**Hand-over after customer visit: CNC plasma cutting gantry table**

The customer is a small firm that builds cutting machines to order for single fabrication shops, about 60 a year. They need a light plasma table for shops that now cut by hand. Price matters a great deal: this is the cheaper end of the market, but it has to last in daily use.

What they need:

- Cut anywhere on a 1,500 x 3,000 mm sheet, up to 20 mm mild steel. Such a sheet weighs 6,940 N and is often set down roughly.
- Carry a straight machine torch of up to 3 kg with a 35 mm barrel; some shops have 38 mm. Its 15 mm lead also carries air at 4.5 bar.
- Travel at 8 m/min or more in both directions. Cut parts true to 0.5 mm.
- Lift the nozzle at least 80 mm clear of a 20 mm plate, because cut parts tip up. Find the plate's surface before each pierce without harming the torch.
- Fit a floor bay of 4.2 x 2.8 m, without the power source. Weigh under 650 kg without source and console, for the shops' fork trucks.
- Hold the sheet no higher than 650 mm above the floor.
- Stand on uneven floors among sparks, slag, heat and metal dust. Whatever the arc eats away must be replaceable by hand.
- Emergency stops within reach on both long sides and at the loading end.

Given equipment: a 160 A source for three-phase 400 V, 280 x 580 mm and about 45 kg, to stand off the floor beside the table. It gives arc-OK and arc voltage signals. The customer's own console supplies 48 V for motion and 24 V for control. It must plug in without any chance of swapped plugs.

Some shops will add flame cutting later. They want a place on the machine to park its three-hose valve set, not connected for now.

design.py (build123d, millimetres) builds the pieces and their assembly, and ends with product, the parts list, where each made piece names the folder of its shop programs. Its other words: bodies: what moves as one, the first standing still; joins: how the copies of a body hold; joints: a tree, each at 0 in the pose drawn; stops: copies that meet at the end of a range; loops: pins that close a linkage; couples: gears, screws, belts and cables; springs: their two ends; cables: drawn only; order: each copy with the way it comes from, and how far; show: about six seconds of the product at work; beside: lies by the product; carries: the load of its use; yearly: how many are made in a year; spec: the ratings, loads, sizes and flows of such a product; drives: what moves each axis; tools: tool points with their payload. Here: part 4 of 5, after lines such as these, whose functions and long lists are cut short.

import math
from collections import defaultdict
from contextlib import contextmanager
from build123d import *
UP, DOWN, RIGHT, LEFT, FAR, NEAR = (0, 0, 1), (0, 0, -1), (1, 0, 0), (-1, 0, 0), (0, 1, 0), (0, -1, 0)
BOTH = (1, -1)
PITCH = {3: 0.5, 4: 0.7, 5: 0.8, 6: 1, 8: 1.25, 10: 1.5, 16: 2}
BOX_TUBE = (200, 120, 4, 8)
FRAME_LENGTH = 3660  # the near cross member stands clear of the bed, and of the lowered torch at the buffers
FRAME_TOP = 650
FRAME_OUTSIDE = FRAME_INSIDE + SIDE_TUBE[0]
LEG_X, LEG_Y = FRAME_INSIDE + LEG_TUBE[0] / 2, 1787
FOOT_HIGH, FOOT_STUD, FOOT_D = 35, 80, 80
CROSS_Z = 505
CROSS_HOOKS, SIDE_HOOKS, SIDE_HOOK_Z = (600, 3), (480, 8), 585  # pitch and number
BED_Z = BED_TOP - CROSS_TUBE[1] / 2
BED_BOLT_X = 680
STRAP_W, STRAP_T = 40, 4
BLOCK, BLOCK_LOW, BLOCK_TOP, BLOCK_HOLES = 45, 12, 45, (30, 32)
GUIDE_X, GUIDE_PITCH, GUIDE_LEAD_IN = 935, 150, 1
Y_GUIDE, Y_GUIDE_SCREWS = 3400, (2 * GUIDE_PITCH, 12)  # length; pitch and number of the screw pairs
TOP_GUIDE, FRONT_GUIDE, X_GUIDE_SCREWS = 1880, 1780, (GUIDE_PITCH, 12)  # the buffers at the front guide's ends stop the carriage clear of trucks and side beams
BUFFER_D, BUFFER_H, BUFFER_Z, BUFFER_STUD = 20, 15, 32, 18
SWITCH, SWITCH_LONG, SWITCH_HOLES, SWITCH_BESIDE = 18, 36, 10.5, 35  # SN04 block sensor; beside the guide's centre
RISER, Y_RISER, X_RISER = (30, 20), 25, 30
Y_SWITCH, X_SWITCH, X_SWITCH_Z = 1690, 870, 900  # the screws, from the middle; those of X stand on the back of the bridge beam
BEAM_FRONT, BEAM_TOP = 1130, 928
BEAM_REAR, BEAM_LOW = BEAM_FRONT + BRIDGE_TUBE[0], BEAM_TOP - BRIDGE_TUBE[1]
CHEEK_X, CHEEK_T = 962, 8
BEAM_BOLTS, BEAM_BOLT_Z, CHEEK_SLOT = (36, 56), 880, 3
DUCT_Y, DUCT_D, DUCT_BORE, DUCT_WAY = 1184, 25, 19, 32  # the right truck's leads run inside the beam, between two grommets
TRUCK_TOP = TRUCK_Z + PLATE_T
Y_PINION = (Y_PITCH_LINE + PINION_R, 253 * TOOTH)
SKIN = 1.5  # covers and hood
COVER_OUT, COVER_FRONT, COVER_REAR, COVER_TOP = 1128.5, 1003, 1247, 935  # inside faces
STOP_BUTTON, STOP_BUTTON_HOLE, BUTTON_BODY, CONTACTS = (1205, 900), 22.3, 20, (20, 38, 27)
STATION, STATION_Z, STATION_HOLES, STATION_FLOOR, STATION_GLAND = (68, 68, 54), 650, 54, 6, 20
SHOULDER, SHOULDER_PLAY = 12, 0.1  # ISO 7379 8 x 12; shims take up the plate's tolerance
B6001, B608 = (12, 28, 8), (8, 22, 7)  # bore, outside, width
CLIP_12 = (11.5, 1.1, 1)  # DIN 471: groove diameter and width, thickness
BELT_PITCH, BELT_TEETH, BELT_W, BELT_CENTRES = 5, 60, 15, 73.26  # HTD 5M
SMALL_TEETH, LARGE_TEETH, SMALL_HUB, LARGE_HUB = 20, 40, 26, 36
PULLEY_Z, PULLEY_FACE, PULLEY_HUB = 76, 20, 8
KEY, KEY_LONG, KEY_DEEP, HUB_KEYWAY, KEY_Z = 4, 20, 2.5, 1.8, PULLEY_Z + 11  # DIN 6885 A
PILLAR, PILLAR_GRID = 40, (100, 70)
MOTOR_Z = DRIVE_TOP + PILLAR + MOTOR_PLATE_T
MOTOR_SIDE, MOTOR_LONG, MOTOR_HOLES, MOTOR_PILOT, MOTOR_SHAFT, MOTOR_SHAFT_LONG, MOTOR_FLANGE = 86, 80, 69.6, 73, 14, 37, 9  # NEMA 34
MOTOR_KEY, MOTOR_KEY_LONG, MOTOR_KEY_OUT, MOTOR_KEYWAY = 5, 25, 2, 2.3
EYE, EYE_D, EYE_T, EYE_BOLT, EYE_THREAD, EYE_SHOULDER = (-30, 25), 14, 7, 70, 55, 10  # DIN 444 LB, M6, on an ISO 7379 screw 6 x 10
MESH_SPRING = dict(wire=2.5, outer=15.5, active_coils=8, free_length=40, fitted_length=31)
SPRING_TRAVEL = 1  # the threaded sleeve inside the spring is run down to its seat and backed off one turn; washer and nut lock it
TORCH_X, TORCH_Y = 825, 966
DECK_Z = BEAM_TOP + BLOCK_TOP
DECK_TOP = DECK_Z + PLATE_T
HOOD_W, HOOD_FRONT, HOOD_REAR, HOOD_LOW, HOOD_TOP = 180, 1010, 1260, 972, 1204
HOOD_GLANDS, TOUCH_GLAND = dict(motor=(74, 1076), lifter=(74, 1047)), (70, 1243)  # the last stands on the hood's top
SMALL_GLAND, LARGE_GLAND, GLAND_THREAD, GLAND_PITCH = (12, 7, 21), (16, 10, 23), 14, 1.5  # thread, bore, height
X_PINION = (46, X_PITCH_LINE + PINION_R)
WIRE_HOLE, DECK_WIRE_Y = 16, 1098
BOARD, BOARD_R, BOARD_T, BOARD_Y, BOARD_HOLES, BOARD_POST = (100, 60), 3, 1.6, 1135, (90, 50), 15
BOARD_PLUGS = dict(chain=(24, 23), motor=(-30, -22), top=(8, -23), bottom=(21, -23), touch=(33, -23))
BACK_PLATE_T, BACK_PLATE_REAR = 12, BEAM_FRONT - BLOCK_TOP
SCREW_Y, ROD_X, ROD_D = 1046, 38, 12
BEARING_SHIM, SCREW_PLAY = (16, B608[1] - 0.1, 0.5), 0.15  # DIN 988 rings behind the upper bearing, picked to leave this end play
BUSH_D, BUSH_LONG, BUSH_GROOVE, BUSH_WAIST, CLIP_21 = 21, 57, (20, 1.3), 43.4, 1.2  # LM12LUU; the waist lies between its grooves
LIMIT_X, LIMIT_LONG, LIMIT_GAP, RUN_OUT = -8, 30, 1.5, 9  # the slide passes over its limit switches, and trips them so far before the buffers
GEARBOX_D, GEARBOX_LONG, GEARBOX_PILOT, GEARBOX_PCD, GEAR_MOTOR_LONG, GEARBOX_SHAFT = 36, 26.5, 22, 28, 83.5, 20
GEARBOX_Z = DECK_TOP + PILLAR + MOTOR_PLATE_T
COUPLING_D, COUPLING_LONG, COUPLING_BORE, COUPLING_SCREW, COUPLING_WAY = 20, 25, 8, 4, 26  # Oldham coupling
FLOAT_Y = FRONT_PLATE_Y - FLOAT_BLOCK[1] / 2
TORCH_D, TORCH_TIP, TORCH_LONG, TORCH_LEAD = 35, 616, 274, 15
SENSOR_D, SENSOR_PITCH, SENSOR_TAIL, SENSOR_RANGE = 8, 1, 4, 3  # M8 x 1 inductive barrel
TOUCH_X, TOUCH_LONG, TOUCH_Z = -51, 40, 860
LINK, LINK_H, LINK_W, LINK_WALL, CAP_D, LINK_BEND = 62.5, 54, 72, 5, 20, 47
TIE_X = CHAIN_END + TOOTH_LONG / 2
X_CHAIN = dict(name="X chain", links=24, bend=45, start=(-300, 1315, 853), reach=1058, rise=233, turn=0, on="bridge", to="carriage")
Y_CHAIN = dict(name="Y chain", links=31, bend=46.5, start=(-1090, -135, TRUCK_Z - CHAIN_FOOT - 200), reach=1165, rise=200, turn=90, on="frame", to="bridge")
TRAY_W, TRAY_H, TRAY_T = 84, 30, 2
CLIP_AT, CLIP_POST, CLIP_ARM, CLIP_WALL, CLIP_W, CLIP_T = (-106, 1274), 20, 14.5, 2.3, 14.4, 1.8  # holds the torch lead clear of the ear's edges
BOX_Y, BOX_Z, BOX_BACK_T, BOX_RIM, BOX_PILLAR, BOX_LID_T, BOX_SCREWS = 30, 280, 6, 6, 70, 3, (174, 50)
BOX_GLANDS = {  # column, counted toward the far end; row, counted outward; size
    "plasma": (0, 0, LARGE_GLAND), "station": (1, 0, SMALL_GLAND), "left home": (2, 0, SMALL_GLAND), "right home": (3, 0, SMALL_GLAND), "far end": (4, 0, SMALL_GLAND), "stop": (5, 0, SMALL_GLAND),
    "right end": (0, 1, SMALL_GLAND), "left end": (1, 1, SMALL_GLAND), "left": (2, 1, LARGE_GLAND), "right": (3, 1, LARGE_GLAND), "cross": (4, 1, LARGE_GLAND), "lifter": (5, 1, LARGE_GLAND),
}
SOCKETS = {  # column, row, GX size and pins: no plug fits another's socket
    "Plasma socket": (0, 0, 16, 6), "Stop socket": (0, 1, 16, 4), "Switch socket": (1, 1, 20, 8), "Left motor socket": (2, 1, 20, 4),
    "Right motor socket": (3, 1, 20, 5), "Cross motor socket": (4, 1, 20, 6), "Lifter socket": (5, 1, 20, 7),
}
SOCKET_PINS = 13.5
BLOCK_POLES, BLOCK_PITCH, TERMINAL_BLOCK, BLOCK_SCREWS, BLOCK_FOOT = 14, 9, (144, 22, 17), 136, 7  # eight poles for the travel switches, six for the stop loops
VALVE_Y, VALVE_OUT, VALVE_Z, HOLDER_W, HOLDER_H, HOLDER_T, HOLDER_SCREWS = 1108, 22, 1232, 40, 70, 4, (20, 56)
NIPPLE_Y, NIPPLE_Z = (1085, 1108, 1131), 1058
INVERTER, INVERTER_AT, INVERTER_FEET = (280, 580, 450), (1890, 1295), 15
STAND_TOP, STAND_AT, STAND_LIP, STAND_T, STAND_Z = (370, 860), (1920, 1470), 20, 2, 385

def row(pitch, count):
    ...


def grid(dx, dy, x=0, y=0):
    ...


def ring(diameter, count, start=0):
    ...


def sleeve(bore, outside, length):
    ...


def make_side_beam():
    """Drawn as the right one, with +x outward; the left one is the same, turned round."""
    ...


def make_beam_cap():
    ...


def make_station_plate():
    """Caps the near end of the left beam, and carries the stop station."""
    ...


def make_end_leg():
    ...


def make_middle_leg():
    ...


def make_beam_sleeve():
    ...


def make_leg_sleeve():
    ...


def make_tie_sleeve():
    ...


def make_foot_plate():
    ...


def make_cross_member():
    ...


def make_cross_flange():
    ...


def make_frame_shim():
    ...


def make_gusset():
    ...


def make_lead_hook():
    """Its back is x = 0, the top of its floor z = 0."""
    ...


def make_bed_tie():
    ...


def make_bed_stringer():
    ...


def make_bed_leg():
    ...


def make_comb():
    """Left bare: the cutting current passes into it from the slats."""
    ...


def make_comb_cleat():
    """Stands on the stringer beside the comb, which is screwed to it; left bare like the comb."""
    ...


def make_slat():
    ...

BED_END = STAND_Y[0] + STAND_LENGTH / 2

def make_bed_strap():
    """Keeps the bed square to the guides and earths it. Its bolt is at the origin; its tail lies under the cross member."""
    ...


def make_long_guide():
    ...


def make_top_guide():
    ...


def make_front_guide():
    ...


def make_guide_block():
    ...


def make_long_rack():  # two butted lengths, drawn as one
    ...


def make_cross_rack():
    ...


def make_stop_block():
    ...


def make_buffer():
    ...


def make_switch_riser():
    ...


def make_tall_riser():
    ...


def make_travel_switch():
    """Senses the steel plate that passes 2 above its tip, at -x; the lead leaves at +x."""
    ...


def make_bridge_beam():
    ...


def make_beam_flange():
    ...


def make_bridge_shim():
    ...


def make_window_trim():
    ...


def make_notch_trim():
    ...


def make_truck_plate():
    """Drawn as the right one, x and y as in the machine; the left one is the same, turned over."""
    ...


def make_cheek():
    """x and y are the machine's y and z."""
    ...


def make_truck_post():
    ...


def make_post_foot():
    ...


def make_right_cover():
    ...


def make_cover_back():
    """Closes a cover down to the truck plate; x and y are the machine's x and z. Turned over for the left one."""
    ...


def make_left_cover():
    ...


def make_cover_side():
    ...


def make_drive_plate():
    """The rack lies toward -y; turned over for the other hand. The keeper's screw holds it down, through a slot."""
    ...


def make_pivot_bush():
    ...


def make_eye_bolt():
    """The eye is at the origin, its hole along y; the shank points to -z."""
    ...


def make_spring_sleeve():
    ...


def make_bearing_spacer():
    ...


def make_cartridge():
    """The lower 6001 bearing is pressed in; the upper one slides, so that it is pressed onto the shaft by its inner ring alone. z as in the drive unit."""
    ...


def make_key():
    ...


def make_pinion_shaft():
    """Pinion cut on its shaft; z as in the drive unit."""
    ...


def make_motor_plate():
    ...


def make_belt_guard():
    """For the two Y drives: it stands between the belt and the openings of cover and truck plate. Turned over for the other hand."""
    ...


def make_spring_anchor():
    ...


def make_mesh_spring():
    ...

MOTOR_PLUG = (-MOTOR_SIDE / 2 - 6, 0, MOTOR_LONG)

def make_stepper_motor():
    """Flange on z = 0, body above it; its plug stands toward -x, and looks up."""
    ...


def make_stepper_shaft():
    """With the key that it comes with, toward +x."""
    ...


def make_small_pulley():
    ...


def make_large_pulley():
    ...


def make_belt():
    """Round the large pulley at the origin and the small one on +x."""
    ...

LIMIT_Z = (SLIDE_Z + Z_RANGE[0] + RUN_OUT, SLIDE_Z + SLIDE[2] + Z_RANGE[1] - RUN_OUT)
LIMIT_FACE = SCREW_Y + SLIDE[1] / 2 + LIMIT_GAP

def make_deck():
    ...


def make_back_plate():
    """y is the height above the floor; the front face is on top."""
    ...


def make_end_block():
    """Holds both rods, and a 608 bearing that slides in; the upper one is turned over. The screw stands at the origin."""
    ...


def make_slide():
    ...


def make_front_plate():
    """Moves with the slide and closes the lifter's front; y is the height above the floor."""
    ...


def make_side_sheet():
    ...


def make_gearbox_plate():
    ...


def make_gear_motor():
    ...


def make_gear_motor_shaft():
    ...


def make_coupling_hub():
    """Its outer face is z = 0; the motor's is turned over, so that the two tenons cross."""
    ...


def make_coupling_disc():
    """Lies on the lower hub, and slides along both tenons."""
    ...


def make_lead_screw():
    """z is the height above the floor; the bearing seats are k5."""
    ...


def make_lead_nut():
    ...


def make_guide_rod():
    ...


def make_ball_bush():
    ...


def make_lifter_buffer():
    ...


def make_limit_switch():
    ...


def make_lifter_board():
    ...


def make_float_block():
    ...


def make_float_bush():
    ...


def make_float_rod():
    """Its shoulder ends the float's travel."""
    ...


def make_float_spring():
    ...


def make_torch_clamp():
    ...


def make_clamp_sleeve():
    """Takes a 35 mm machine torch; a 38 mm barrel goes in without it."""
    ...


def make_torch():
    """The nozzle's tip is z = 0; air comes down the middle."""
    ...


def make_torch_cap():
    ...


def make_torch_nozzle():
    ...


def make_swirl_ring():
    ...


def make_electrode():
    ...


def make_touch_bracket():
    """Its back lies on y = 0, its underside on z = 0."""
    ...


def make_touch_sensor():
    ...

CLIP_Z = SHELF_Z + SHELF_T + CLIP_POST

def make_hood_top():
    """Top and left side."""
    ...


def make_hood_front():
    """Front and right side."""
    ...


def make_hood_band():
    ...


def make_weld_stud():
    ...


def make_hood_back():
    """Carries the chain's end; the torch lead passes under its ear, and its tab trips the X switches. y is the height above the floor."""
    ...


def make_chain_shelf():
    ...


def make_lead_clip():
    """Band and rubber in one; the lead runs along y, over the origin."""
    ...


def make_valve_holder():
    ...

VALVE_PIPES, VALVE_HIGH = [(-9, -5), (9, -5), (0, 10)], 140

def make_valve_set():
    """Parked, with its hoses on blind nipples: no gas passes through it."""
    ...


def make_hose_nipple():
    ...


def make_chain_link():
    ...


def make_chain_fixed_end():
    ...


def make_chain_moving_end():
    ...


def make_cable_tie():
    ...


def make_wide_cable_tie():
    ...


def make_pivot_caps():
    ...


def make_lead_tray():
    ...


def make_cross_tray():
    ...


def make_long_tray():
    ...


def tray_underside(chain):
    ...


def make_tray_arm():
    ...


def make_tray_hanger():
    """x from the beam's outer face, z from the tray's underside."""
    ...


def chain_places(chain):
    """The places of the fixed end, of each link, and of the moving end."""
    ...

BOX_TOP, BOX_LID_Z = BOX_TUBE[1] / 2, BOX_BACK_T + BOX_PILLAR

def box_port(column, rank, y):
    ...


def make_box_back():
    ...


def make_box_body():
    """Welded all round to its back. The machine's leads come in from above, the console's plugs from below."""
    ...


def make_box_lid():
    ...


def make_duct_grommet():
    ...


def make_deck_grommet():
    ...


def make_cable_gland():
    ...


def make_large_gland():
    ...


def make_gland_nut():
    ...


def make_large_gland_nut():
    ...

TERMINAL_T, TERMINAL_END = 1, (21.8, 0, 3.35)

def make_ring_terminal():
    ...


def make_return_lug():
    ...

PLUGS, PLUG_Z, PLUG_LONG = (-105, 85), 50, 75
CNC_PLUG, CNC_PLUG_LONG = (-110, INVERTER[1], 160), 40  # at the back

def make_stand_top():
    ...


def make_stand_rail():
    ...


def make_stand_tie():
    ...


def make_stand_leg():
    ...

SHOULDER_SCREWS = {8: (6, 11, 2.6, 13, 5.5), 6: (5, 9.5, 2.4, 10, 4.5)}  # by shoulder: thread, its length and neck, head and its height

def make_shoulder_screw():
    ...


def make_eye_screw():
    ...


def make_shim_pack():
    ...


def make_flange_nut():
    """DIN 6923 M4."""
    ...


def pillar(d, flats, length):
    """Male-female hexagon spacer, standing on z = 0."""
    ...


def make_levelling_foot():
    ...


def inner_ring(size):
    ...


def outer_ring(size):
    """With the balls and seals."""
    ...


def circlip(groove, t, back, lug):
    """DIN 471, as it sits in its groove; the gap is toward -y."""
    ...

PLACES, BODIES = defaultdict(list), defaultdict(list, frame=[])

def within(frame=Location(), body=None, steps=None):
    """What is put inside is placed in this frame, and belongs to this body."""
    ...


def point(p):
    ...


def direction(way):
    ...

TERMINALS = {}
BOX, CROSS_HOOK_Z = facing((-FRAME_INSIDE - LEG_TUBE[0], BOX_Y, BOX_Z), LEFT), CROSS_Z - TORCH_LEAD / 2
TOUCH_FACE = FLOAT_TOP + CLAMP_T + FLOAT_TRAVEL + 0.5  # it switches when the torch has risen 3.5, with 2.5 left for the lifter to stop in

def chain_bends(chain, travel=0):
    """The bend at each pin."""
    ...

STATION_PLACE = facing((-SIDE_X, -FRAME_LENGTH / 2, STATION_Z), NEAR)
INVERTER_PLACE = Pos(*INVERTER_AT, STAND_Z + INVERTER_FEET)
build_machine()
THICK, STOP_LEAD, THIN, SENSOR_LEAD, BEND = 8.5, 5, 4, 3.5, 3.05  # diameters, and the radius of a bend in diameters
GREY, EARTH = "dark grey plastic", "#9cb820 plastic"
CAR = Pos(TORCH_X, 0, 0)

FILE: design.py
Y_LANES = {"torch": (16.5, 2), "left": (-19.5, 5.2), "right": (-19.5, -3.6), "cross": (-10.8, 5.2), "lifter": (-10.8, -3.6), "right end": (-4.3, 7.3), "left end": (-4.3, 3), "stop": (-3.8, -2), "earth": (0.5, 7.3)}
X_LANES = {"torch": (16.5, 2), "cross": (-14.5, 5.2), "lifter": (-14.5, -3.6), "earth": (-6, 7.3)}


def way(body, *stations, frame=Location()):
    """Points of a lead on one body: x, y, z and its heading there."""
    with within(frame):
        return [[body, point(station[:3]), direction(Vector(station[3]).normalized())] for station in stations]


def laid(body, d, *corners, frame=Location()):
    """A lead that runs straight from corner to corner, and bends round each."""
    corners = [Vector(p) for p in corners]
    heads = [(b - a).normalized() for a, b in zip(corners, corners[1:])]
    stations = [(corners[0], heads[0])]
    for corner, before, after in zip(corners[1:], heads, heads[1:]):
        reach = BEND * d * math.tan(math.radians(before.get_angle(after)) / 2)
        stations += [(corner - before * reach, before), (corner + after * reach, after)]
    stations.append((corners[-1], heads[-1]))
    kept = [stations[0]] + [now for old, now in zip(stations, stations[1:]) if (now[0] - old[0]).length > 1 or now is stations[-1]]
    return way(body, *[(*p, tuple(heading)) for p, heading in kept], frame=frame)


def place_of(frame, *p):
    return tuple((frame * Pos(*p)).position)


def chain_ties(chain, lane):
    """Where a lead is tied at the fixed and at the moving end."""
    fixed, *_, moving = chain_places(chain)
    return place_of(fixed, -TIE_X, *lane), place_of(moving, TIE_X, *lane)


def through_chain(chain, lane):
    """lane: to the left of the way of travel, and toward the outside of the loop."""
    return [p for k, place in enumerate(chain_places(chain)[1:-1], 1) for p in way(f"{chain['name']} link {k}", (LINK / 2, *lane, RIGHT), frame=place)]


def on_block(pole, side):
    return place_of(BOX, row(-BLOCK_PITCH, BLOCK_POLES)[pole], side * TERMINAL_BLOCK[1] / 4, BOX_BACK_T + BLOCK_FOOT + 5 + STOP_LEAD / 2)


def on_socket(name):
    return place_of(BOX, *box_port(*SOCKETS[name][:2], BOX_TUBE[2] - BOX_TOP + SOCKET_PINS))


def out_of_box(name, end):
    """The corners of a lead from its socket, or its pole of the terminal block, up to its gland."""
    x, y, top = place_of(BOX, *box_port(*BOX_GLANDS[name][:2], BOX_TOP))
    if end in SOCKETS:
        return [on_socket(end)]
    u, v, w = on_block(end, 1)
    return [(u, v, w), (u, v, w + 10), (x, y, top - GLAND_THREAD - 10)]


def over_gland(name, z):
    return (*place_of(BOX, *box_port(*BOX_GLANDS[name][:2], BOX_TOP))[:2], z)


def up_to_truck(name, d, end, turn, bend_at=385):
    """From the box through the long chain; turn: the y at which it enters its lane."""
    x, y, z = tie = chain_ties(Y_CHAIN, Y_LANES[name])[0]
    rise = [over_gland(name, bend_at), (x, turn, z - 42)] if bend_at < z else [over_gland(name, bend_at), (x, turn + 40, bend_at)]
    return laid("frame", d, *out_of_box(name, end), *rise, (x, turn, z), tie) + through_chain(Y_CHAIN, Y_LANES[name])


def into_cover(name, y, shift=0):
    """The corners of a lead from the long chain up through the truck's window, at that y."""
    x, _, z = tie = chain_ties(Y_CHAIN, Y_LANES[name])[1]
    return [tie, (x, tie[1] + 15, z), (x + shift, y, z), (x + shift, y, TRUCK_TOP + 25)] if shift else [tie, (x, y, z)]


def into_cross_chain(name, y, z, beyond):
    """The corners of a lead along the back of the beam, and round into the cross chain."""
    x, inner, high = tie = chain_ties(X_CHAIN, X_LANES[name])[0]
    return [(x + beyond, y, z), (x + beyond, inner, high), tie]


def off_cross_chain(name):
    return tuple(Vector(chain_ties(X_CHAIN, X_LANES[name])[1]) - CAR.position)


def plug(name, dx=0, up=0):
    return (BOARD_PLUGS[name][0] + dx, BOARD_Y + BOARD_PLUGS[name][1], DECK_TOP + BOARD_POST + BOARD_T + up)


def terminal(name, k, beyond=0):
    return place_of(TERMINALS[name, k], Vector(TERMINAL_END) + Vector(beyond, 0, 0))


def ending_on(body, points):
    """Its last point moves with that body."""
    return points[:-1] + [[body, *points[-1][1:]]]


def lead(d, points, finish=GREY):
    return {"d": d, "finish": finish, "through": points}


def inverter_leads():
    plug_y, d, rubber = -4 - PLUG_LONG, TORCH_LEAD, "black rubber"
    x, _, z = tie = chain_ties(Y_CHAIN, Y_LANES["torch"])[0]
    hook, floor = LEG_Y + 36, tray_underside(Y_CHAIN) + TRAY_T + d / 2
    torch = way("frame", (PLUGS[1], plug_y, PLUG_Z, NEAR), (PLUGS[1] + 10, -250, 5, (0, -1, -0.6)), frame=INVERTER_PLACE)
    torch += way("frame", (1960, 960, 200, DOWN), (1750, 960, 8, LEFT), (1400, 1400, 8, FAR), (1150, hook + 37, 8, LEFT), (950, hook + 37, 250, UP))
    torch += laid("frame", d, (750, hook, CROSS_Z), (-750, hook, CROSS_Z), (-880, hook + 25, CROSS_Z), (x, hook + 25, floor), (x, 150, floor), (x, 20, z), tie) + through_chain(Y_CHAIN, Y_LANES["torch"])
    torch += laid("bridge", d, *into_cover("torch", 1195), (x, 1224, 830), *into_cross_chain("torch", 1224, 830, 75)) + through_chain(X_CHAIN, X_LANES["torch"])
    _, y, z = tie = off_cross_chain("torch")
    clip = CLIP_Z + d / 2 + CLIP_WALL
    torch += laid("carriage", d, tie, (60, y, z), (60, y, z + 108), (CLIP_AT[0], y, clip), (CLIP_AT[0], HOOD_REAR, clip), frame=CAR)
    # 600 hang free between the clip and the torch, in a bow to the front; the lowest torch needs 545
    torch += way("carriage", (-128, 1150, 1111, (-0.25, -1, -0.4)), frame=CAR) + way("slide", (-130, 915, 1018, (0.55, -0.55, -0.6)), frame=CAR)
    torch += way("float", (-42, 930, 962, (0.7, 0.5, -0.55)), (0, TORCH_Y, TORCH_TIP + TORCH_LONG, DOWN), frame=CAR)
    work = way("frame", (PLUGS[0], plug_y, PLUG_Z, NEAR), (PLUGS[0] - 10, -250, 5, (0, -1, -0.6)), frame=INVERTER_PLACE)
    work += way("frame", (1740, 985, 200, DOWN), (1580, 1005, 22, (-1, 0.4, 0)), (1400, 1130, 6, (-1, 1, 0)), (1050, 1440, 6, LEFT), (880, 1440, 220, UP), (BED_BOLT_X + 40, BED_END + STRAP_T + 7, BED_Z, LEFT))
    leads = [lead(d, torch, rubber), lead(12, work, rubber)]
    for x, d, finish in ((80, 18, rubber), (-80, 12, "blue rubber")):  # mains and compressed air
        leads.append(lead(d, way("frame", (x, INVERTER[1], 90, FAR), (x, INVERTER[1] + 130, -100, DOWN), (x, INVERTER[1] + 300, d / 2 - STAND_Z - INVERTER_FEET, FAR), frame=INVERTER_PLACE), finish))
    return leads


def frame_leads():
    """Those that lie in the hooks."""
    def to_box(name, end, x, z):
        """The corners from the left beam's hooks down into the box."""
        _, y, low = over = over_gland(name, 420)
        return [(x, y, z), (x, y, low + 100), over, *out_of_box(name, end)[::-1]]

    outer, inner, end = FRAME_OUTSIDE + 18.5, FRAME_OUTSIDE + 9.5, FRAME_LENGTH / 2 + 14
    x, y, z = start = place_of(INVERTER_PLACE, Vector(CNC_PLUG) + Vector(0, CNC_PLUG_LONG, 0))
    r, high, low, hook = THICK / 2, SIDE_HOOK_Z + THICK / 2, CROSS_HOOK_Z + THICK / 2, LEG_Y + 35
    cnc = [start, (x, y + 60, z), (x, y + 60, r), (1100, y + 60, r), (outer, 1760, high), (outer, -1720, high), (outer, -end, low), (880, -end, low), (700, -hook, low),
           (-700, -hook, low), (-880, -end, low), (-outer, -end, low), (-outer, -1720, high), *to_box("plasma", "Plasma socket", -outer, high)]
    leads = [lead(THICK, laid("frame", THICK, *cnc))]
    x, y, z = start = place_of(STATION_PLACE, 0, -STATION[1] / 2 - STATION_GLAND, STATION[2] / 2)
    high = SIDE_HOOK_Z + STOP_LEAD / 2
    leads.append(lead(STOP_LEAD, laid("frame", STOP_LEAD, start, (x, y, 560), (-inner, y, 560), (-inner, -1740, high), *to_box("station", 2, -inner, high))))
    x, y, z = GUIDE_X + SWITCH_BESIDE, Y_SWITCH + 10, FRAME_TOP + Y_RISER + SWITCH / 2
    for name, sense, pole, high in (("left home", -1, 4, SIDE_HOOK_Z + 7.2), ("far end", 1, 11, SIDE_HOOK_Z + THIN / 2)):
        run = [(-x, sense * y, z), (-x, sense * (y + 14), z), (-inner, sense * (y + 14), z - 15), (-inner, sense * (y + 14), high)]
        leads.append(lead(THIN, laid("frame", THIN, *run, *to_box(name, pole, -inner, high))))
    low, high, hook = CROSS_HOOK_Z + THIN / 2, SIDE_HOOK_Z + 11, LEG_Y + 44
    run = [(x, -y, z), (x, -end - 10, z - 20), (x, -end - 10, low), (880, -end - 10, low), (700, -hook, low), (-700, -hook, low), (-880, -end - 10, low),
           (-outer - 10, -end - 10, low), (-outer, -end + 5, high), *to_box("right home", 7, -outer, high)]
    leads.append(lead(THIN, laid("frame", THIN, *run)))
    for pole, name in ((1, "Stop socket"), (4, "Switch socket")):  # the cores from the terminal block
        (u, v, w), (x, y, z) = on_block(pole, -1), on_socket(name)
        leads.append(lead(THIN, laid("frame", THIN, (u, v, w), (u, v, w - 10), (x, y, z + 10), (x, y, z))))
    x, y, _ = terminal("frame", 0)
    leads.append(lead(THIN, laid("frame", THIN, terminal("frame", 0), (x, y, THIN / 2), (-1200, y, THIN / 2)), EARTH))
    return leads


def bridge_leads():
    """Those that pass through the long chain."""
    leads, duct, plug_z = [], CHEEK_X + CHEEK_T + 16, FRAME_TOP + MOTOR_Z + MOTOR_PLUG[2]
    x, y, z = Y_PINION[0], Y_PINION[1] - BELT_CENTRES - MOTOR_PLUG[0], BEAM_BOLT_Z
    left = into_cover("left", 1176)
    left += [(left[-1][0], y, z), (-x, y, z), (-x, y, plug_z)]
    leads.append(lead(THICK, up_to_truck("left", THICK, "Left motor socket", 5) + ending_on("left swing", laid("bridge", THICK, *left))))
    right = into_cover("right", 1188)
    right += [(right[-1][0], DUCT_Y - 3, z - 2), (duct, DUCT_Y - 3, z - 2), (x, y, z - 2), (x, y, plug_z)]
    leads.append(lead(THICK, up_to_truck("right", THICK, "Right motor socket", 45) + ending_on("right swing", laid("bridge", THICK, *right))))

    back = COVER_REAR - 9
    for name, end, turn, rise, knee, aside, high in (("cross", "Cross motor socket", 75, 1200, 745, 0, 826.5), ("lifter", "Lifter socket", 105, 1211, 722, -10, 835.5)):
        run = into_cover(name, rise)
        u = run[-1][0]
        run += [(u, rise, knee), (u + aside, back, knee + 45), (u + aside, back, high), *into_cross_chain(name, back, high, 45)]
        points = up_to_truck(name, THICK, end, turn) + laid("bridge", THICK, *run) + through_chain(X_CHAIN, X_LANES[name])
        (_, v, w), (u, gland) = off_cross_chain(name), HOOD_GLANDS["motor" if name == "cross" else name]
        run = [off_cross_chain(name), (16, v, w), (u, 1322, gland)]
        if name == "cross":
            motor = (X_PINION[0] - BELT_CENTRES - MOTOR_PLUG[0], X_PINION[1])
            run += [(u, motor[1], gland), (u, motor[1], 1150), (*motor, 1150), (*motor, BEAM_TOP + MOTOR_Z + MOTOR_PLUG[2])]
        else:
            run += [(u, 1175, gland), (*plug("chain")[:2], gland), plug("chain")]
        leads.append(lead(THICK, points + ending_on("cross swing" if name == "cross" else "carriage", laid("carriage", THICK, *run, frame=CAR))))

    tip, behind, notch = X_SWITCH + 10, BEAM_REAR + X_RISER + SWITCH / 2, (1228, 852)
    to_switch = lambda side: [(side * (CHEEK_X - 20), *notch), (side * (tip + 15), behind, X_SWITCH_Z), (side * tip, behind, X_SWITCH_Z)]
    run = into_cover("left end", 1219)
    run += [(run[-1][0], 1219, 715), (-1100, back, 760), (-1100, back, notch[1]), (-1040, *notch), *to_switch(-1)]
    leads.append(lead(THIN, up_to_truck("left end", THIN, 3, -15) + laid("bridge", THIN, *run)))
    run, lane = into_cover("right end", 1172), (DUCT_Y + 5, z - 3)
    run += [(run[-1][0], 1172, 800), (-1082, 1189, 850), (-1060, *lane), (duct + 10, *lane), (duct + 10, *notch), *to_switch(1)]
    leads.append(lead(THIN, up_to_truck("right end", THIN, 0, -35) + laid("bridge", THIN, *run)))

    contacts, (y, high) = COVER_OUT + SKIN - BUTTON_BODY - CONTACTS[2], STOP_BUTTON
    run = into_cover("stop", 1190, -5)
    run += [(-contacts - 8, y, 840), (-contacts - 8, y, high - CONTACTS[1] / 2)]
    leads.append(lead(STOP_LEAD, up_to_truck("stop", STOP_LEAD, 13, 60, 500) + laid("bridge", STOP_LEAD, *run)))
    half = [(contacts, y, high), (contacts - 20, y, high), (duct + 20, DUCT_Y + 2, z + 5)]
    leads.append(lead(STOP_LEAD, laid("bridge", STOP_LEAD, *[(-u, v, w) for u, v, w in half], *half[::-1])))

    x, _, z = tie = chain_ties(Y_CHAIN, Y_LANES["earth"])[0]
    u, v, w = terminal("frame", 1, 14)
    run = laid("frame", THIN, terminal("frame", 1), (u, v, w), (-1040, v, w - 20), (-1040, v, 520), (x, v + 40, 500), (x, v + 40, z), tie) + through_chain(Y_CHAIN, Y_LANES["earth"])
    u, v, w = terminal("bridge", 0, 14)
    up = into_cover("earth", 1180, -8)
    leads.append(lead(THIN, run + laid("bridge", THIN, *up[:3], (up[2][0], 1180, 730), (u, 1155, 730), (u, v, w), terminal("bridge", 0)), EARTH))
    u, v, w = terminal("bridge", 1, 14)
    run = laid("bridge", THIN, terminal("bridge", 1), (u, v, w), (u, v, 780), (-1112, 1150, 843), (-1112, 1230, 843), *into_cross_chain("earth", 1230, 843, 60)) + through_chain(X_CHAIN, X_LANES["earth"])
    (_, y, z), (u, v, w) = off_cross_chain("earth"), Vector(terminal("carriage", 0)) - CAR.position
    leads.append(lead(THIN, run + laid("carriage", THIN, off_cross_chain("earth"), (22, y, z), (u, v, 1110), (u, v, w), frame=CAR), EARTH))
    return leads


def carriage_leads():
    leads, d, top = [], SENSOR_LEAD, GEARBOX_Z + GEAR_MOTOR_LONG + 6
    for side, finish in zip(BOTH, ("red plastic", "black plastic")):
        run = [(side * 12, SCREW_Y, top), (side * 12, SCREW_Y, top + 12), plug("motor", side * 2, top + 12 - plug("motor")[2]), plug("motor", side * 2)]
        leads.append(lead(2, laid("carriage", 2, *run, frame=CAR), finish))
    tail, over = LIMIT_FACE + LIMIT_LONG, 30
    beside = [(6, BACK_PLATE_REAR + 5, z) for z in (805, 935)]  # between the guide blocks, and past the top switch
    for name, z, lane, knee, past, aside in (("bottom", LIMIT_Z[0], 2.2, 20, beside, 2.2), ("top", LIMIT_Z[1], -2.2, 16, [], -10)):
        run = [(LIMIT_X, tail, z), (LIMIT_X, tail + 12, z), (LIMIT_X, tail + 12, z + knee), *past, (lane, DECK_WIRE_Y, DECK_Z - 10), (lane, DECK_WIRE_Y, 1005)]
        u, v, w = plug(name, up=over)
        leads.append(lead(d, laid("carriage", d, *run, (aside, DECK_WIRE_Y - 4, w), (u, v, w), plug(name), frame=CAR)))
    # It is tied under the torch lead, whose slack it shares
    touch = way("slide", (TOUCH_X, FLOAT_Y, TOUCH_FACE + TOUCH_LONG, UP), (-62, 965, 932, (-0.35, -0.8, 0.5)), (-90, 925, 962, (-0.7, -0.3, 0.65)), (-136, 920, 1010, (-0.55, 0.55, 0.6)), frame=CAR)
    (u, v), x, z = TOUCH_GLAND, CLIP_AT[0], CLIP_Z - 4
    touch += way("carriage", (-128, 1154, 1101, (0.25, 1, 0.4)), frame=CAR)
    run = [(x, HOOD_REAR - 10, z), (x, 1295, z), (0, 1295, z), (52, 1280, 1237), (u, v, 1237), (u, v, 1172), (u, 1150, 1172), plug("touch", up=100), plug("touch")]
    leads.append(lead(d, touch + laid("carriage", d, *run, frame=CAR)))
    for (dx, dy), y, bulge, finish in zip(VALVE_PIPES, NIPPLE_Y, (190, 250, 215), ("#4b5040 rubber", "black rubber", "#6b2a2a rubber")):
        x = HOOD_W / 2 + VALVE_OUT + dx
        hose = ((x, VALVE_Y + dy, VALVE_Z + VALVE_HIGH, UP), (x + 44, y, 1414, RIGHT), (bulge, y, 1270, DOWN), (HOOD_W / 2 + 22, y, NIPPLE_Z, LEFT))
        leads.append(lead(11, way("carriage", *hose, frame=CAR), finish))
    return leads



def make_show():
    right, centre, far, r, cutting, lifted = -250, -800, -1100, 250, -60, 30
    arc = [(centre - r * math.sin(math.radians(a)), far - r + r * math.cos(math.radians(a)), cutting, 0.08 if a else 0.6) for a in range(0, 181, 15)]
    path = [(right, far, 0, 1.3), (right, far, cutting, 0.5), *arc, (right, far - 2 * r, cutting, 0.6), (right, far, cutting, 0.6), (right, far, lifted, 0.5), (-1200, -600, lifted, 1)]  # X, Y, Z, seconds
    show, before = [], Vector()
    for *after, seconds in path:
        count = math.ceil((Vector(after) - before).length / 50)
        for k in range(1, count + 1):
            at = before + (Vector(after) - before) * (k / count)
            move = {"X": at.X, "Y": at.Y, "Z": at.Z}
            for chain, travel in ((X_CHAIN, at.X), (Y_CHAIN, at.Y)):
                bends = zip(chain_bends(chain, travel), chain_bends(chain))
                move |= {f"{chain['name']} pin {n}": now - drawn for n, (now, drawn) in enumerate(bends, 1) if n not in (1, chain["links"] - 3)}
            show.append({"move": {name: round(value, 3) for name, value in move.items()}, "seconds": round(seconds / count, 3), "steady": True})
        before = Vector(after)
    return show


# ---------------------------------------------------------------- the list of pieces

STEEL, SHEET, ALUMINIUM = "mild steel S235", "steel DC01", "aluminium 6061-T6"
BLACK, ORANGE, RED = "black paint", "#f0560f paint", "#c8301c paint"

MADE = {
    (STEEL, BLACK): ["Side beam", "Beam cap", "Station plate", "End leg", "Middle leg", "Beam sleeve", "Leg sleeve", "Tie sleeve", "Foot plate", "Cross member", "Cross flange", "Gusset", "Bed tie", "Bed stringer", "Bed leg", "Bed strap", "Tray hanger", "Lead hook",
                     "Truck plate", "Cheek", "Deck", "Spring anchor", "Front plate", "Box back", "Box body", "Box lid", "Stand leg", "Stand rail", "Stand tie"],
    (STEEL, ORANGE): ["Bridge beam", "Beam flange", "Truck post", "Post foot", "Tray arm", "Hood back", "Chain shelf"],
    (STEEL, "#7a6248 steel"): ["Slat"],
    (STEEL, "dark grey steel"): ["Comb", "Comb cleat"],
    (STEEL, "zinc steel"): ["Drive plate", "Motor plate", "Gearbox plate"],
    (SHEET, BLACK): ["Long tray", "Lead tray", "Side sheet", "Hood top", "Hood front", "Stand top"],
    (SHEET, ORANGE): ["Cross tray", "Right cover", "Left cover", "Cover back", "Cover side", "Hood band", "Valve holder"],
    (SHEET, "blackened steel"): ["Frame shim", "Bridge shim"],
    (SHEET, "zinc steel"): ["Touch bracket", "Belt guard"],
    (ALUMINIUM, "aluminium"): ["Cartridge", "Switch riser", "Tall riser", "Slide", "Torch clamp"],
    (ALUMINIUM, "black paint"): ["Back plate", "End block", "Float block", "Stop block"],
    ("steel C45", "steel"): ["Pinion shaft"],
    ("free-cutting steel 11SMnPb30", "steel"): ["Bearing spacer"],
    ("stainless steel 303", "stainless steel"): ["Float rod"],
    ("acetal (POM)", "black plastic"): ["Clamp sleeve"],
    ("spring steel", "steel"): ["Mesh spring", "Float spring"],
    ("FR4", "green"): ["Lifter board"],
}
STANDARD = {"Cap screw": "ISO4762", "Button screw": "ISO7380", "Countersunk screw": "ISO10642", "Set screw": "ISO4026", "Dowel pin": "ISO2338", "Hexagon bolt": "ISO4017", "Nut": "ISO4032", "Lock nut": "ISO4035", "Thin nut": "ISO4035", "Self-locking nut": "ISO7040", "Washer": "ISO7089"}


def thread(male, d, start, end, pitch=None):
    return {"male": male, "d": d, "pitch": pitch or PITCH[d], "from": list(start), "to": list(end)}


def along_z(male, d, start, end, points=((0, 0),), pitch=None):
    return [thread(male, d, (x, y, start), (x, y, end), pitch) for x, y in points]


def bought(name, material, finish, grams, threads=()):
    return {"bought": name, "material": material, "finish": finish, "grams": grams} | ({"threads": threads} if threads else {})


def bought_pillar(d, length, grams):
    return bought(f"male-female hexagon standoff M{d} x {length}", "brass", "brass", grams, along_z(True, d, 0, -d - 3) + along_z(False, d, length, length - 2 * d - 2))


def bought_pulley(teeth, bore, hub, keyway, grams):
    z = PULLEY_HUB / 2
    threads = [thread(False, 4, (u * hub / 2, v * hub / 2, z), (u * (bore / 2 + keyway), v * bore / 2, z)) for u, v in ((1, 0), (0, 1))]
    return bought(f"timing pulley HTD 5M, {teeth} teeth, {BELT_W} wide, bore {bore}, keyway", "aluminium", "aluminium", grams, threads)


def bought_guide(length):
    return bought(f"supported guide shaft SBR16 x {length}", "hardened shaft steel on aluminium", "chrome", round(2.56 * length, -1))


def bought_socket(size, pins):
    amps = 5 if size == 16 or pins > 6 else 7 if pins > 4 else 10
    return bought(f"circular panel socket GX{size}, {pins} pins, {amps} A", "zinc", "chrome", size, along_z(True, size, 0, 13, pitch=1))


def bought_gland(size, cables, male, grams):
    d = size[0]
    return bought(f"cable gland M{d} x 1.5 with long thread and lock nut, cable {cables}", "PA6", "black plastic", grams, along_z(male, d, 0, -GLAND_THREAD if male else 5, pitch=GLAND_PITCH))


def bought_shoulder_screw(d, length, grams):
    m, long, neck = SHOULDER_SCREWS[d][:3]
    return bought(f"shoulder screw {d} x {length}, M{m}, ISO 7379, 12.9", "alloy steel 12.9", "blackened steel", grams, along_z(True, m, -neck, -long))


def bought_sensor(kind, long, grams):
    name = f"inductive proximity sensor M8, {long} long, flush, 24 V, PNP, {kind}, screened lead, factor 1: {SENSOR_RANGE} mm on aluminium as on steel"
    return bought(name, "stainless steel 304", "stainless steel", grams, along_z(True, SENSOR_D, 0, long - SENSOR_TAIL, pitch=SENSOR_PITCH))


STEPPER = "stepper motor NEMA 34, 86 x 80, keyed shaft 14, 4.5 N m, 5.5 A, 48 V"
GEAR_MOTOR = "brushed lifter motor with planetary gearbox, 36 diameter, 24 V 1.6 A, 1100 rpm, 0.2 N m"
LEAD_SCREW = "lead screw Tr12 x 3 with machined ends and flanged nut"
COUPLING = "flexible Oldham shaft coupling 8 to 8, 20 x 25, two set-screw hubs and an acetal disc, 1.2 N m, offset to 1.5 mm, tilt to 2 degrees"
CHAIN = "cable chain 35 x 50, pitch 62.5, with pivot caps, dividers and end brackets"
TORCH = "straight plasma machine torch, 35 mm barrel, 160 A, with consumables"
SOURCE = "plasma cutting inverter CUT-160, 400 V three-phase, 160 A, with CNC socket: torch start, arc-OK and arc voltage divided 50:1"
BUTTON = "emergency stop button 22 mm, latching, 2 NC, 24 V 5 A"
STOP_STATION = "emergency stop station 68 x 68, latching, 2 NC, 24 V 5 A"
TRIM = "push-on rubber edge trim with a steel core, cut to length"
BOUGHT = {
    "Levelling foot": bought("rigid machine foot, M16 stud, 80 steel base, 800 kg", "steel", "zinc steel", 220, along_z(True, 16, FOOT_HIGH, FOOT_HIGH + FOOT_STUD)),
    "Long guide": bought_guide(Y_GUIDE), "Top guide": bought_guide(TOP_GUIDE), "Front guide": bought_guide(FRONT_GUIDE),
    "Guide block": bought("open linear ball bearing block SBR16UU", "aluminium", "aluminium", 150, along_z(False, 5, BLOCK_TOP, BLOCK_TOP - 12, grid(*BLOCK_HOLES))),
    "Long rack": bought("hardened rack, module 1.5, 17 x 17, two butted lengths of 360 teeth, drilled", "steel C45", "dark grey steel", 6860),
    "Cross rack": bought("hardened rack, module 1.5, 17 x 17, 360 teeth, drilled", "steel C45", "dark grey steel", 3430),
    "Buffer": bought("rubber buffer 20 x 15 with M6 stud", "rubber", "black rubber", 12, along_z(True, 6, 0, -BUFFER_STUD)),
    "Travel switch": bought("inductive proximity switch SN04, 24 V, normally closed", "ABS", "yellow plastic", 25),
    "Return lug": bought("tubular cable lug 35 mm2, M10", "copper", "copper", 22),
    "Stepper motor": bought(STEPPER, "steel", "black paint", 2230),
    "Stepper shaft": bought(STEPPER, "steel", "steel", 70),
    "Small pulley": bought_pulley(SMALL_TEETH, MOTOR_SHAFT, SMALL_HUB, MOTOR_KEYWAY, 38),
    "Large pulley": bought_pulley(LARGE_TEETH, B6001[0], LARGE_HUB, HUB_KEYWAY, 175),
    "Key": bought("round-ended shaft key 4 x 4 x 20 to DIN 6885 A", "steel C45", "steel", 2.4),
    "Belt": bought(f"timing belt HTD 5M, {BELT_W} wide, endless, {BELT_TEETH * BELT_PITCH} long, {BELT_TEETH} teeth", "rubber", "black rubber", 17),
    "Bearing 6001 outer ring": {"bought": "BEARING 6001"}, "Bearing 6001 inner ring": {"bought": "BEARING 6001"},
    "Bearing 608 outer ring": {"bought": "BEARING 608"}, "Bearing 608 inner ring": {"bought": "BEARING 608"},
    "Circlip 12": bought("shaft circlip DIN 471 12 x 1, groove 11.5 x 1.1", "spring steel", "blackened steel", 0.5),
    "Circlip 21": bought("shaft circlip DIN 471 21 x 1.2, groove 20 x 1.3", "spring steel", "blackened steel", 1.4),
    "Shoulder screw": bought_shoulder_screw(8, SHOULDER, 12), "Eye screw": bought_shoulder_screw(6, EYE_SHOULDER, 6),
    "Pivot bush": bought("sintered bronze bush 8 x 12 x 8", "sintered bronze", "bronze", 3.3),
    "Eye bolt": bought(f"swing bolt DIN 444 LB, M6 x {EYE_BOLT}", "steel", "zinc steel", 19, along_z(True, 6, EYE_THREAD - EYE_BOLT, -EYE_BOLT)),
    "Spring sleeve": bought("round coupling nut M6, 10 x 30", "steel", "zinc steel", 12, along_z(False, 6, 0, MESH_SPRING["fitted_length"] - SPRING_TRAVEL)),
    "Spring washer": bought("large washer ISO 7093 M6, 6.4 x 18 x 1.6", "steel", "zinc steel", 2.8),
    "Shim pack": bought("shim rings DIN 988 8 x 14, picked to 1.9", "steel", "steel", 1.5),  # three or four rings, drawn as one
    "Bearing shim": bought("shim rings DIN 988 16 x 22, picked to 0.5", "steel", "steel", 0.7),  # one to three rings, drawn as one
    "Pillar M5x20": bought_pillar(5, CLIP_POST, 9), "Pillar M5x40": bought_pillar(5, PILLAR, 18), "Pillar M5x70": bought_pillar(5, BOX_PILLAR, 32), "Pillar M3x15": bought_pillar(3, BOARD_POST, 3),
    "Guide rod": bought("hardened and ground linear shaft 12 h6, cut to length", "hardened shaft steel", "chrome", 237),
    "Ball bush": bought("linear ball bush LM12LUU, 12 x 21 x 57", "steel", "steel", 80),
    "Lifter buffer": bought("hollow rubber buffer 22 x 20 to grip a 12 rod, 80 Shore A", "rubber", "black rubber", 6),
    "Lead screw": bought(LEAD_SCREW, "stainless steel 304", "stainless steel", 190),
    "Lead nut": bought(LEAD_SCREW, "brass", "brass", 55),
    "Coupling hub": bought(COUPLING, "aluminium", "aluminium", 6, [thread(False, 4, (COUPLING_D / 2, 0, COUPLING_SCREW), (COUPLING_BORE / 2, 0, COUPLING_SCREW))]),
    "Coupling disc": bought(COUPLING, "acetal (POM)", "black plastic", 2.5),
    "Gear motor": bought(GEAR_MOTOR, "steel", "zinc steel", 325, along_z(False, 3, 0, 7, ring(GEARBOX_PCD, 4, 45))),
    "Gear motor shaft": bought(GEAR_MOTOR, "steel", "steel", 10),
    "Limit switch": bought_sensor("normally closed", LIMIT_LONG, 12),
    "Float bush": bought("sintered bronze bush 10 x 14 x 20", "sintered bronze", "bronze", 10),
    "Touch sensor": bought_sensor("normally open", TOUCH_LONG, 15),
    "Torch": bought(TORCH, "phenolic laminate", "black plastic", 620),
    "Torch cap": bought(TORCH, "ceramic", "#d8c49a plastic", 25),
    "Torch nozzle": bought(TORCH, "copper", "blackened steel", 18),
    "Swirl ring": bought(TORCH, "ceramic", "white plastic", 8),
    "Electrode": bought(TORCH, "copper", "copper", 12),
    "Flange nut": bought("serrated flange nut M4, DIN 6923", "steel", "zinc steel", 1.4, along_z(False, 4, 0, 4.7)),
    "Weld stud": bought("flanged stud M4 x 8 for capacitor discharge welding", "mild steel S235", "copper", 0.9, along_z(True, 4, 1, 8)),
    "Valve set": bought("three-hose valve set of a machine flame torch", "brass", "brass", 780, along_z(True, 10, 0, -16)),
    "Hose nipple": bought("blind hose nipple 7 mm, M8 x 1", "brass", "brass", 16, along_z(True, 8, 0, -9, pitch=1)),
    "Chain link": bought(CHAIN, "PA6-GF30", "black plastic", 77),
    "Pivot caps": bought(CHAIN, "PA6", "#f0560f plastic", 6),
    "Chain fixed end": bought(CHAIN, "PA6-GF30", "black plastic", 80),
    "Chain moving end": bought(CHAIN, "PA6-GF30", "black plastic", 80),
    "Cable tie": bought("black nylon cable tie, 4.8 wide, strain relief for 220 N", "PA6", "black plastic", 1),
    "Wide cable tie": bought("black nylon cable tie, 4.8 wide, 200 long, strain relief for 220 N", "PA6", "black plastic", 1),
    "Lead clip": bought("rubber-lined P-clip 15 x 12, M5", "steel", "black rubber", 8),
    "Ring terminal": bought("insulated ring terminal M5 for an earth wire of 4 to 6 mm2", "copper", "yellow plastic", 1.6),
    **{name: bought_socket(size, pins) for name, (_, _, size, pins) in SOCKETS.items()},
    "Socket nut": bought("panel nut M20 x 1 of a GX20 socket", "brass", "chrome", 3, along_z(False, 20, 0, 2, pitch=1)),
    "Small socket nut": bought("panel nut M16 x 1 of a GX16 socket", "brass", "chrome", 2, along_z(False, 16, 0, 2, pitch=1)),
    "Terminal block": bought(f"barrier terminal block, {BLOCK_POLES} poles, 15 A", "PC", "black plastic", 86),
    "Box gasket": bought("self-adhesive closed-cell EPDM foam tape 10 x 3", "foam", "black rubber", 3),
    "Stop button": bought(BUTTON, "PC", "red plastic", 35, along_z(True, 22, 0, -BUTTON_BODY, pitch=1)),
    "Stop button nut": bought(BUTTON, "PA6", "black plastic", 3, along_z(False, 22, 0, 6, pitch=1)),
    "Stop contacts": bought(BUTTON, "PA6", "black plastic", 24),
    "Stop station": bought(STOP_STATION, "PC", "yellow plastic", 130),
    "Station button": bought(STOP_STATION, "PC", "red plastic", 30),
    "Duct grommet": bought("rubber grommet, hole 25, bore 19, panel 8", "rubber", "black rubber", 4),
    "Deck grommet": bought("slit rubber grommet, hole 16, bore 10, panel 10", "rubber", "black rubber", 2),
    "Window trim": bought(TRIM + ", for 10 plate", "rubber", "black rubber", 12),
    "Notch trim": bought(TRIM + ", for 8 plate", "rubber", "black rubber", 6),
    "Cable gland": bought_gland(SMALL_GLAND, "3 to 7", True, 4), "Gland nut": bought_gland(SMALL_GLAND, "3 to 7", False, 1),
    "Large gland": bought_gland(LARGE_GLAND, "4.5 to 10", True, 7), "Large gland nut": bought_gland(LARGE_GLAND, "4.5 to 10", False, 2),
    "Inverter": bought(SOURCE, "steel", RED, 43500),
    "Inverter grille": bought(SOURCE, "ABS", "black plastic", 800),
    "Inverter panel": bought(SOURCE, "ABS", "grey plastic", 300),
    "Inverter handle": bought(SOURCE, "ABS", "#c8301c plastic", 200),
}
PIECES = {name: {"folder": name.lower().replace(" ", "_"), "material": material, "finish": finish} for (material, finish), names in MADE.items() for name in names} | BOUGHT
PIECES |= {name: {"bought": f"{STANDARD[name.rpartition(' ')[0]]} {name.rpartition(' ')[2]}"} for name in PLACES if name not in PIECES}


def placed(name, piece):
    return [place * piece for place in PLACES[name]]


if __name__ == "__main__":
    assembly = Compound(children=[
        *placed("Bed tie", make_bed_tie()),  # Bed tie
        *placed("Bed stringer", make_bed_stringer()),  # Bed stringer
        *placed("Tie sleeve", make_tie_sleeve()),  # Tie sleeve
        *placed("Bed leg", make_bed_leg()),  # Bed leg
        *placed("Foot plate", make_foot_plate()),  # Foot plate
        *placed("Comb cleat", make_comb_cleat()),  # Comb cleat
        *placed("Comb", make_comb()),  # Comb
        *placed("Slat", make_slat()),  # Slat
        *placed("Side beam", make_side_beam()),  # Side beam
        *placed("Beam cap", make_beam_cap()),  # Beam cap
        *placed("Station plate", make_station_plate()),  # Station plate
        *placed("End leg", make_end_leg()),  # End leg
        *placed("Middle leg", make_middle_leg()),  # Middle leg
        *placed("Beam sleeve", make_beam_sleeve()),  # Beam sleeve
        *placed("Leg sleeve", make_leg_sleeve()),  # Leg sleeve
        *placed("Cross member", make_cross_member()),  # Cross member
        *placed("Bed strap", make_bed_strap()),  # Bed strap
        *placed("Lead hook", make_lead_hook()),  # Lead hook
        *placed("Cross flange", make_cross_flange()),  # Cross flange
        *placed("Frame shim", make_frame_shim()),  # Frame shim
        *placed("Gusset", make_gusset()),  # Gusset
        *placed("Tray hanger", make_tray_hanger()),  # Tray hanger
        *placed("Long tray", make_long_tray()),  # Long tray
        *placed("Lead tray", make_lead_tray()),  # Lead tray
        *placed("Bridge beam", make_bridge_beam()),  # Bridge beam
        *placed("Beam flange", make_beam_flange()),  # Beam flange
        *placed("Bridge shim", make_bridge_shim()),  # Bridge shim
        *placed("Truck post", make_truck_post()),  # Truck post
        *placed("Post foot", make_post_foot()),  # Post foot
        *placed("Tray arm", make_tray_arm()),  # Tray arm
        *placed("Cross tray", make_cross_tray()),  # Cross tray
        *placed("Back plate", make_back_plate()),  # Back plate
        *placed("End block", make_end_block()),  # End block
        *placed("Slide", make_slide()),  # Slide
        *placed("Deck", make_deck()),  # Deck
        *placed("Spring anchor", make_spring_anchor()),  # Spring anchor
        *placed("Gearbox plate", make_gearbox_plate()),  # Gearbox plate
        *placed("Lifter board", make_lifter_board()),  # Lifter board
        *placed("Front plate", make_front_plate()),  # Front plate
        *placed("Float block", make_float_block()),  # Float block
        *placed("Float rod", make_float_rod()),  # Float rod
        *placed("Float spring", make_float_spring()),  # Float spring
        *placed("Torch clamp", make_torch_clamp()),  # Torch clamp
        *placed("Touch bracket", make_touch_bracket()),  # Touch bracket
        *placed("Clamp sleeve", make_clamp_sleeve()),  # Clamp sleeve
        *placed("Side sheet", make_side_sheet()),  # Side sheet
        *placed("Drive plate", make_drive_plate()),  # Drive plate
        *placed("Cartridge", make_cartridge()),  # Cartridge
        *placed("Pinion shaft", make_pinion_shaft()),  # Pinion shaft
        *placed("Bearing spacer", make_bearing_spacer()),  # Bearing spacer
        *placed("Mesh spring", make_mesh_spring()),  # Mesh spring
        *placed("Motor plate", make_motor_plate()),  # Motor plate
        *placed("Stop block", make_stop_block()),  # Stop block
        *placed("Switch riser", make_switch_riser()),  # Switch riser
        *placed("Tall riser", make_tall_riser()),  # Tall riser
        *placed("Truck plate", make_truck_plate()),  # Truck plate
        *placed("Cheek", make_cheek()),  # Cheek
        *placed("Belt guard", make_belt_guard()),  # Belt guard
        *placed("Hood back", make_hood_back()),  # Hood back
        *placed("Chain shelf", make_chain_shelf()),  # Chain shelf
        *placed("Hood front", make_hood_front()),  # Hood front
        *placed("Hood top", make_hood_top()),  # Hood top
        *placed("Hood band", make_hood_band()),  # Hood band
        *placed("Valve holder", make_valve_holder()),  # Valve holder
        *placed("Right cover", make_right_cover()),  # Right cover
        *placed("Cover back", make_cover_back()),  # Cover back
        *placed("Cover side", make_cover_side()),  # Cover side
        *placed("Left cover", make_left_cover()),  # Left cover
        *placed("Box back", make_box_back()),  # Box back
        *placed("Box body", make_box_body()),  # Box body
        *placed("Box lid", make_box_lid()),  # Box lid
        *placed("Stand top", make_stand_top()),  # Stand top
        *placed("Stand leg", make_stand_leg()),  # Stand leg
        *placed("Stand rail", make_stand_rail()),  # Stand rail
        *placed("Stand tie", make_stand_tie()),  # Stand tie
        *placed("Levelling foot", make_levelling_foot()),  # Levelling foot
        *placed("Return lug", make_return_lug()),  # Return lug
        *placed("Long guide", make_long_guide()),  # Long guide
        *placed("Long rack", make_long_rack()),  # Long rack
        *placed("Top guide", make_top_guide()),  # Top guide
        *placed("Front guide", make_front_guide()),  # Front guide
        *placed("Cross rack", make_cross_rack()),  # Cross rack
        *placed("Guide block", make_guide_block()),  # Guide block
        *placed("Bearing 608 outer ring", outer_ring(B608)),  # Bearing 608 outer ring
        *placed("Bearing 608 inner ring", inner_ring(B608)),  # Bearing 608 inner ring
        *placed("Bearing shim", sleeve(*BEARING_SHIM)),  # Bearing shim
        *placed("Guide rod", make_guide_rod()),  # Guide rod
        *placed("Lifter buffer", make_lifter_buffer()),  # Lifter buffer
        *placed("Ball bush", make_ball_bush()),  # Ball bush
        *placed("Circlip 21", circlip(BUSH_GROOVE[0], CLIP_21, 2.7, 4.1)),  # Circlip 21
        *placed("Lead screw", make_lead_screw()),  # Lead screw
        *placed("Lead nut", make_lead_nut()),  # Lead nut
        *placed("Limit switch", make_limit_switch()),  # Limit switch
        *placed("Deck grommet", make_deck_grommet()),  # Deck grommet
        *placed("Pillar M5x40", pillar(5, 8, PILLAR)),  # Pillar M5x40
        *placed("Coupling hub", make_coupling_hub()),  # Coupling hub
        *placed("Coupling disc", make_coupling_disc()),  # Coupling disc
        *placed("Gear motor", make_gear_motor()),  # Gear motor
        *placed("Gear motor shaft", make_gear_motor_shaft()),  # Gear motor shaft
        *placed("Pillar M3x15", pillar(3, 5.5, BOARD_POST)),  # Pillar M3x15
        *placed("Float bush", make_float_bush()),  # Float bush
        *placed("Touch sensor", make_touch_sensor()),  # Touch sensor
        *placed("Torch", make_torch()),  # Torch
        *placed("Torch cap", make_torch_cap()),  # Torch cap
        *placed("Torch nozzle", make_torch_nozzle()),  # Torch nozzle
        *placed("Swirl ring", make_swirl_ring()),  # Swirl ring
        *placed("Electrode", make_electrode()),  # Electrode
        *placed("Bearing 6001 outer ring", outer_ring(B6001)),  # Bearing 6001 outer ring
        *placed("Bearing 6001 inner ring", inner_ring(B6001)),  # Bearing 6001 inner ring
        *placed("Circlip 12", circlip(CLIP_12[0], CLIP_12[2], 1.8, 3.3)),  # Circlip 12
        *placed("Key", make_key()),  # Key
        *placed("Shim pack", make_shim_pack()),  # Shim pack
        *placed("Shoulder screw", make_shoulder_screw()),  # Shoulder screw
        *placed("Pivot bush", make_pivot_bush()),  # Pivot bush
        *placed("Eye bolt", make_eye_bolt()),  # Eye bolt
        *placed("Eye screw", make_eye_screw()),  # Eye screw
        *placed("Spring sleeve", make_spring_sleeve()),  # Spring sleeve
        *placed("Spring washer", sleeve(6.4, 18, 1.6)),  # Spring washer
        *placed("Large pulley", make_large_pulley()),  # Large pulley
        *placed("Stepper motor", make_stepper_motor()),  # Stepper motor
        *placed("Stepper shaft", make_stepper_shaft()),  # Stepper shaft
        *placed("Small pulley", make_small_pulley()),  # Small pulley
        *placed("Belt", make_belt()),  # Belt
        *placed("Buffer", make_buffer()),  # Buffer
        *placed("Travel switch", make_travel_switch()),  # Travel switch
        *placed("Cable gland", make_cable_gland()),  # Cable gland
        *placed("Gland nut", make_gland_nut()),  # Gland nut
        *placed("Large gland", make_large_gland()),  # Large gland
        *placed("Large gland nut", make_large_gland_nut()),  # Large gland nut
        *placed("Duct grommet", make_duct_grommet()),  # Duct grommet
        *placed("Window trim", make_window_trim()),  # Window trim
        *placed("Notch trim", make_notch_trim()),  # Notch trim
        *placed("Lead clip", make_lead_clip()),  # Lead clip
        *placed("Pillar M5x20", pillar(5, 8, CLIP_POST)),  # Pillar M5x20
        *placed("Ring terminal", make_ring_terminal()),  # Ring terminal
        *placed("Weld stud", make_weld_stud()),  # Weld stud
        *placed("Flange nut", make_flange_nut()),  # Flange nut
        *placed("Valve set", make_valve_set()),  # Valve set
        *placed("Hose nipple", make_hose_nipple()),  # Hose nipple
        *placed("Chain fixed end", make_chain_fixed_end()),  # Chain fixed end
        *placed("Cable tie", make_cable_tie()),  # Cable tie
        *placed("Wide cable tie", make_wide_cable_tie()),  # Wide cable tie
        *placed("Chain link", make_chain_link()),  # Chain link
        *placed("Pivot caps", make_pivot_caps()),  # Pivot caps
        *placed("Chain moving end", make_chain_moving_end()),  # Chain moving end
        *placed("Pillar M5x70", pillar(5, 8, BOX_PILLAR)),  # Pillar M5x70
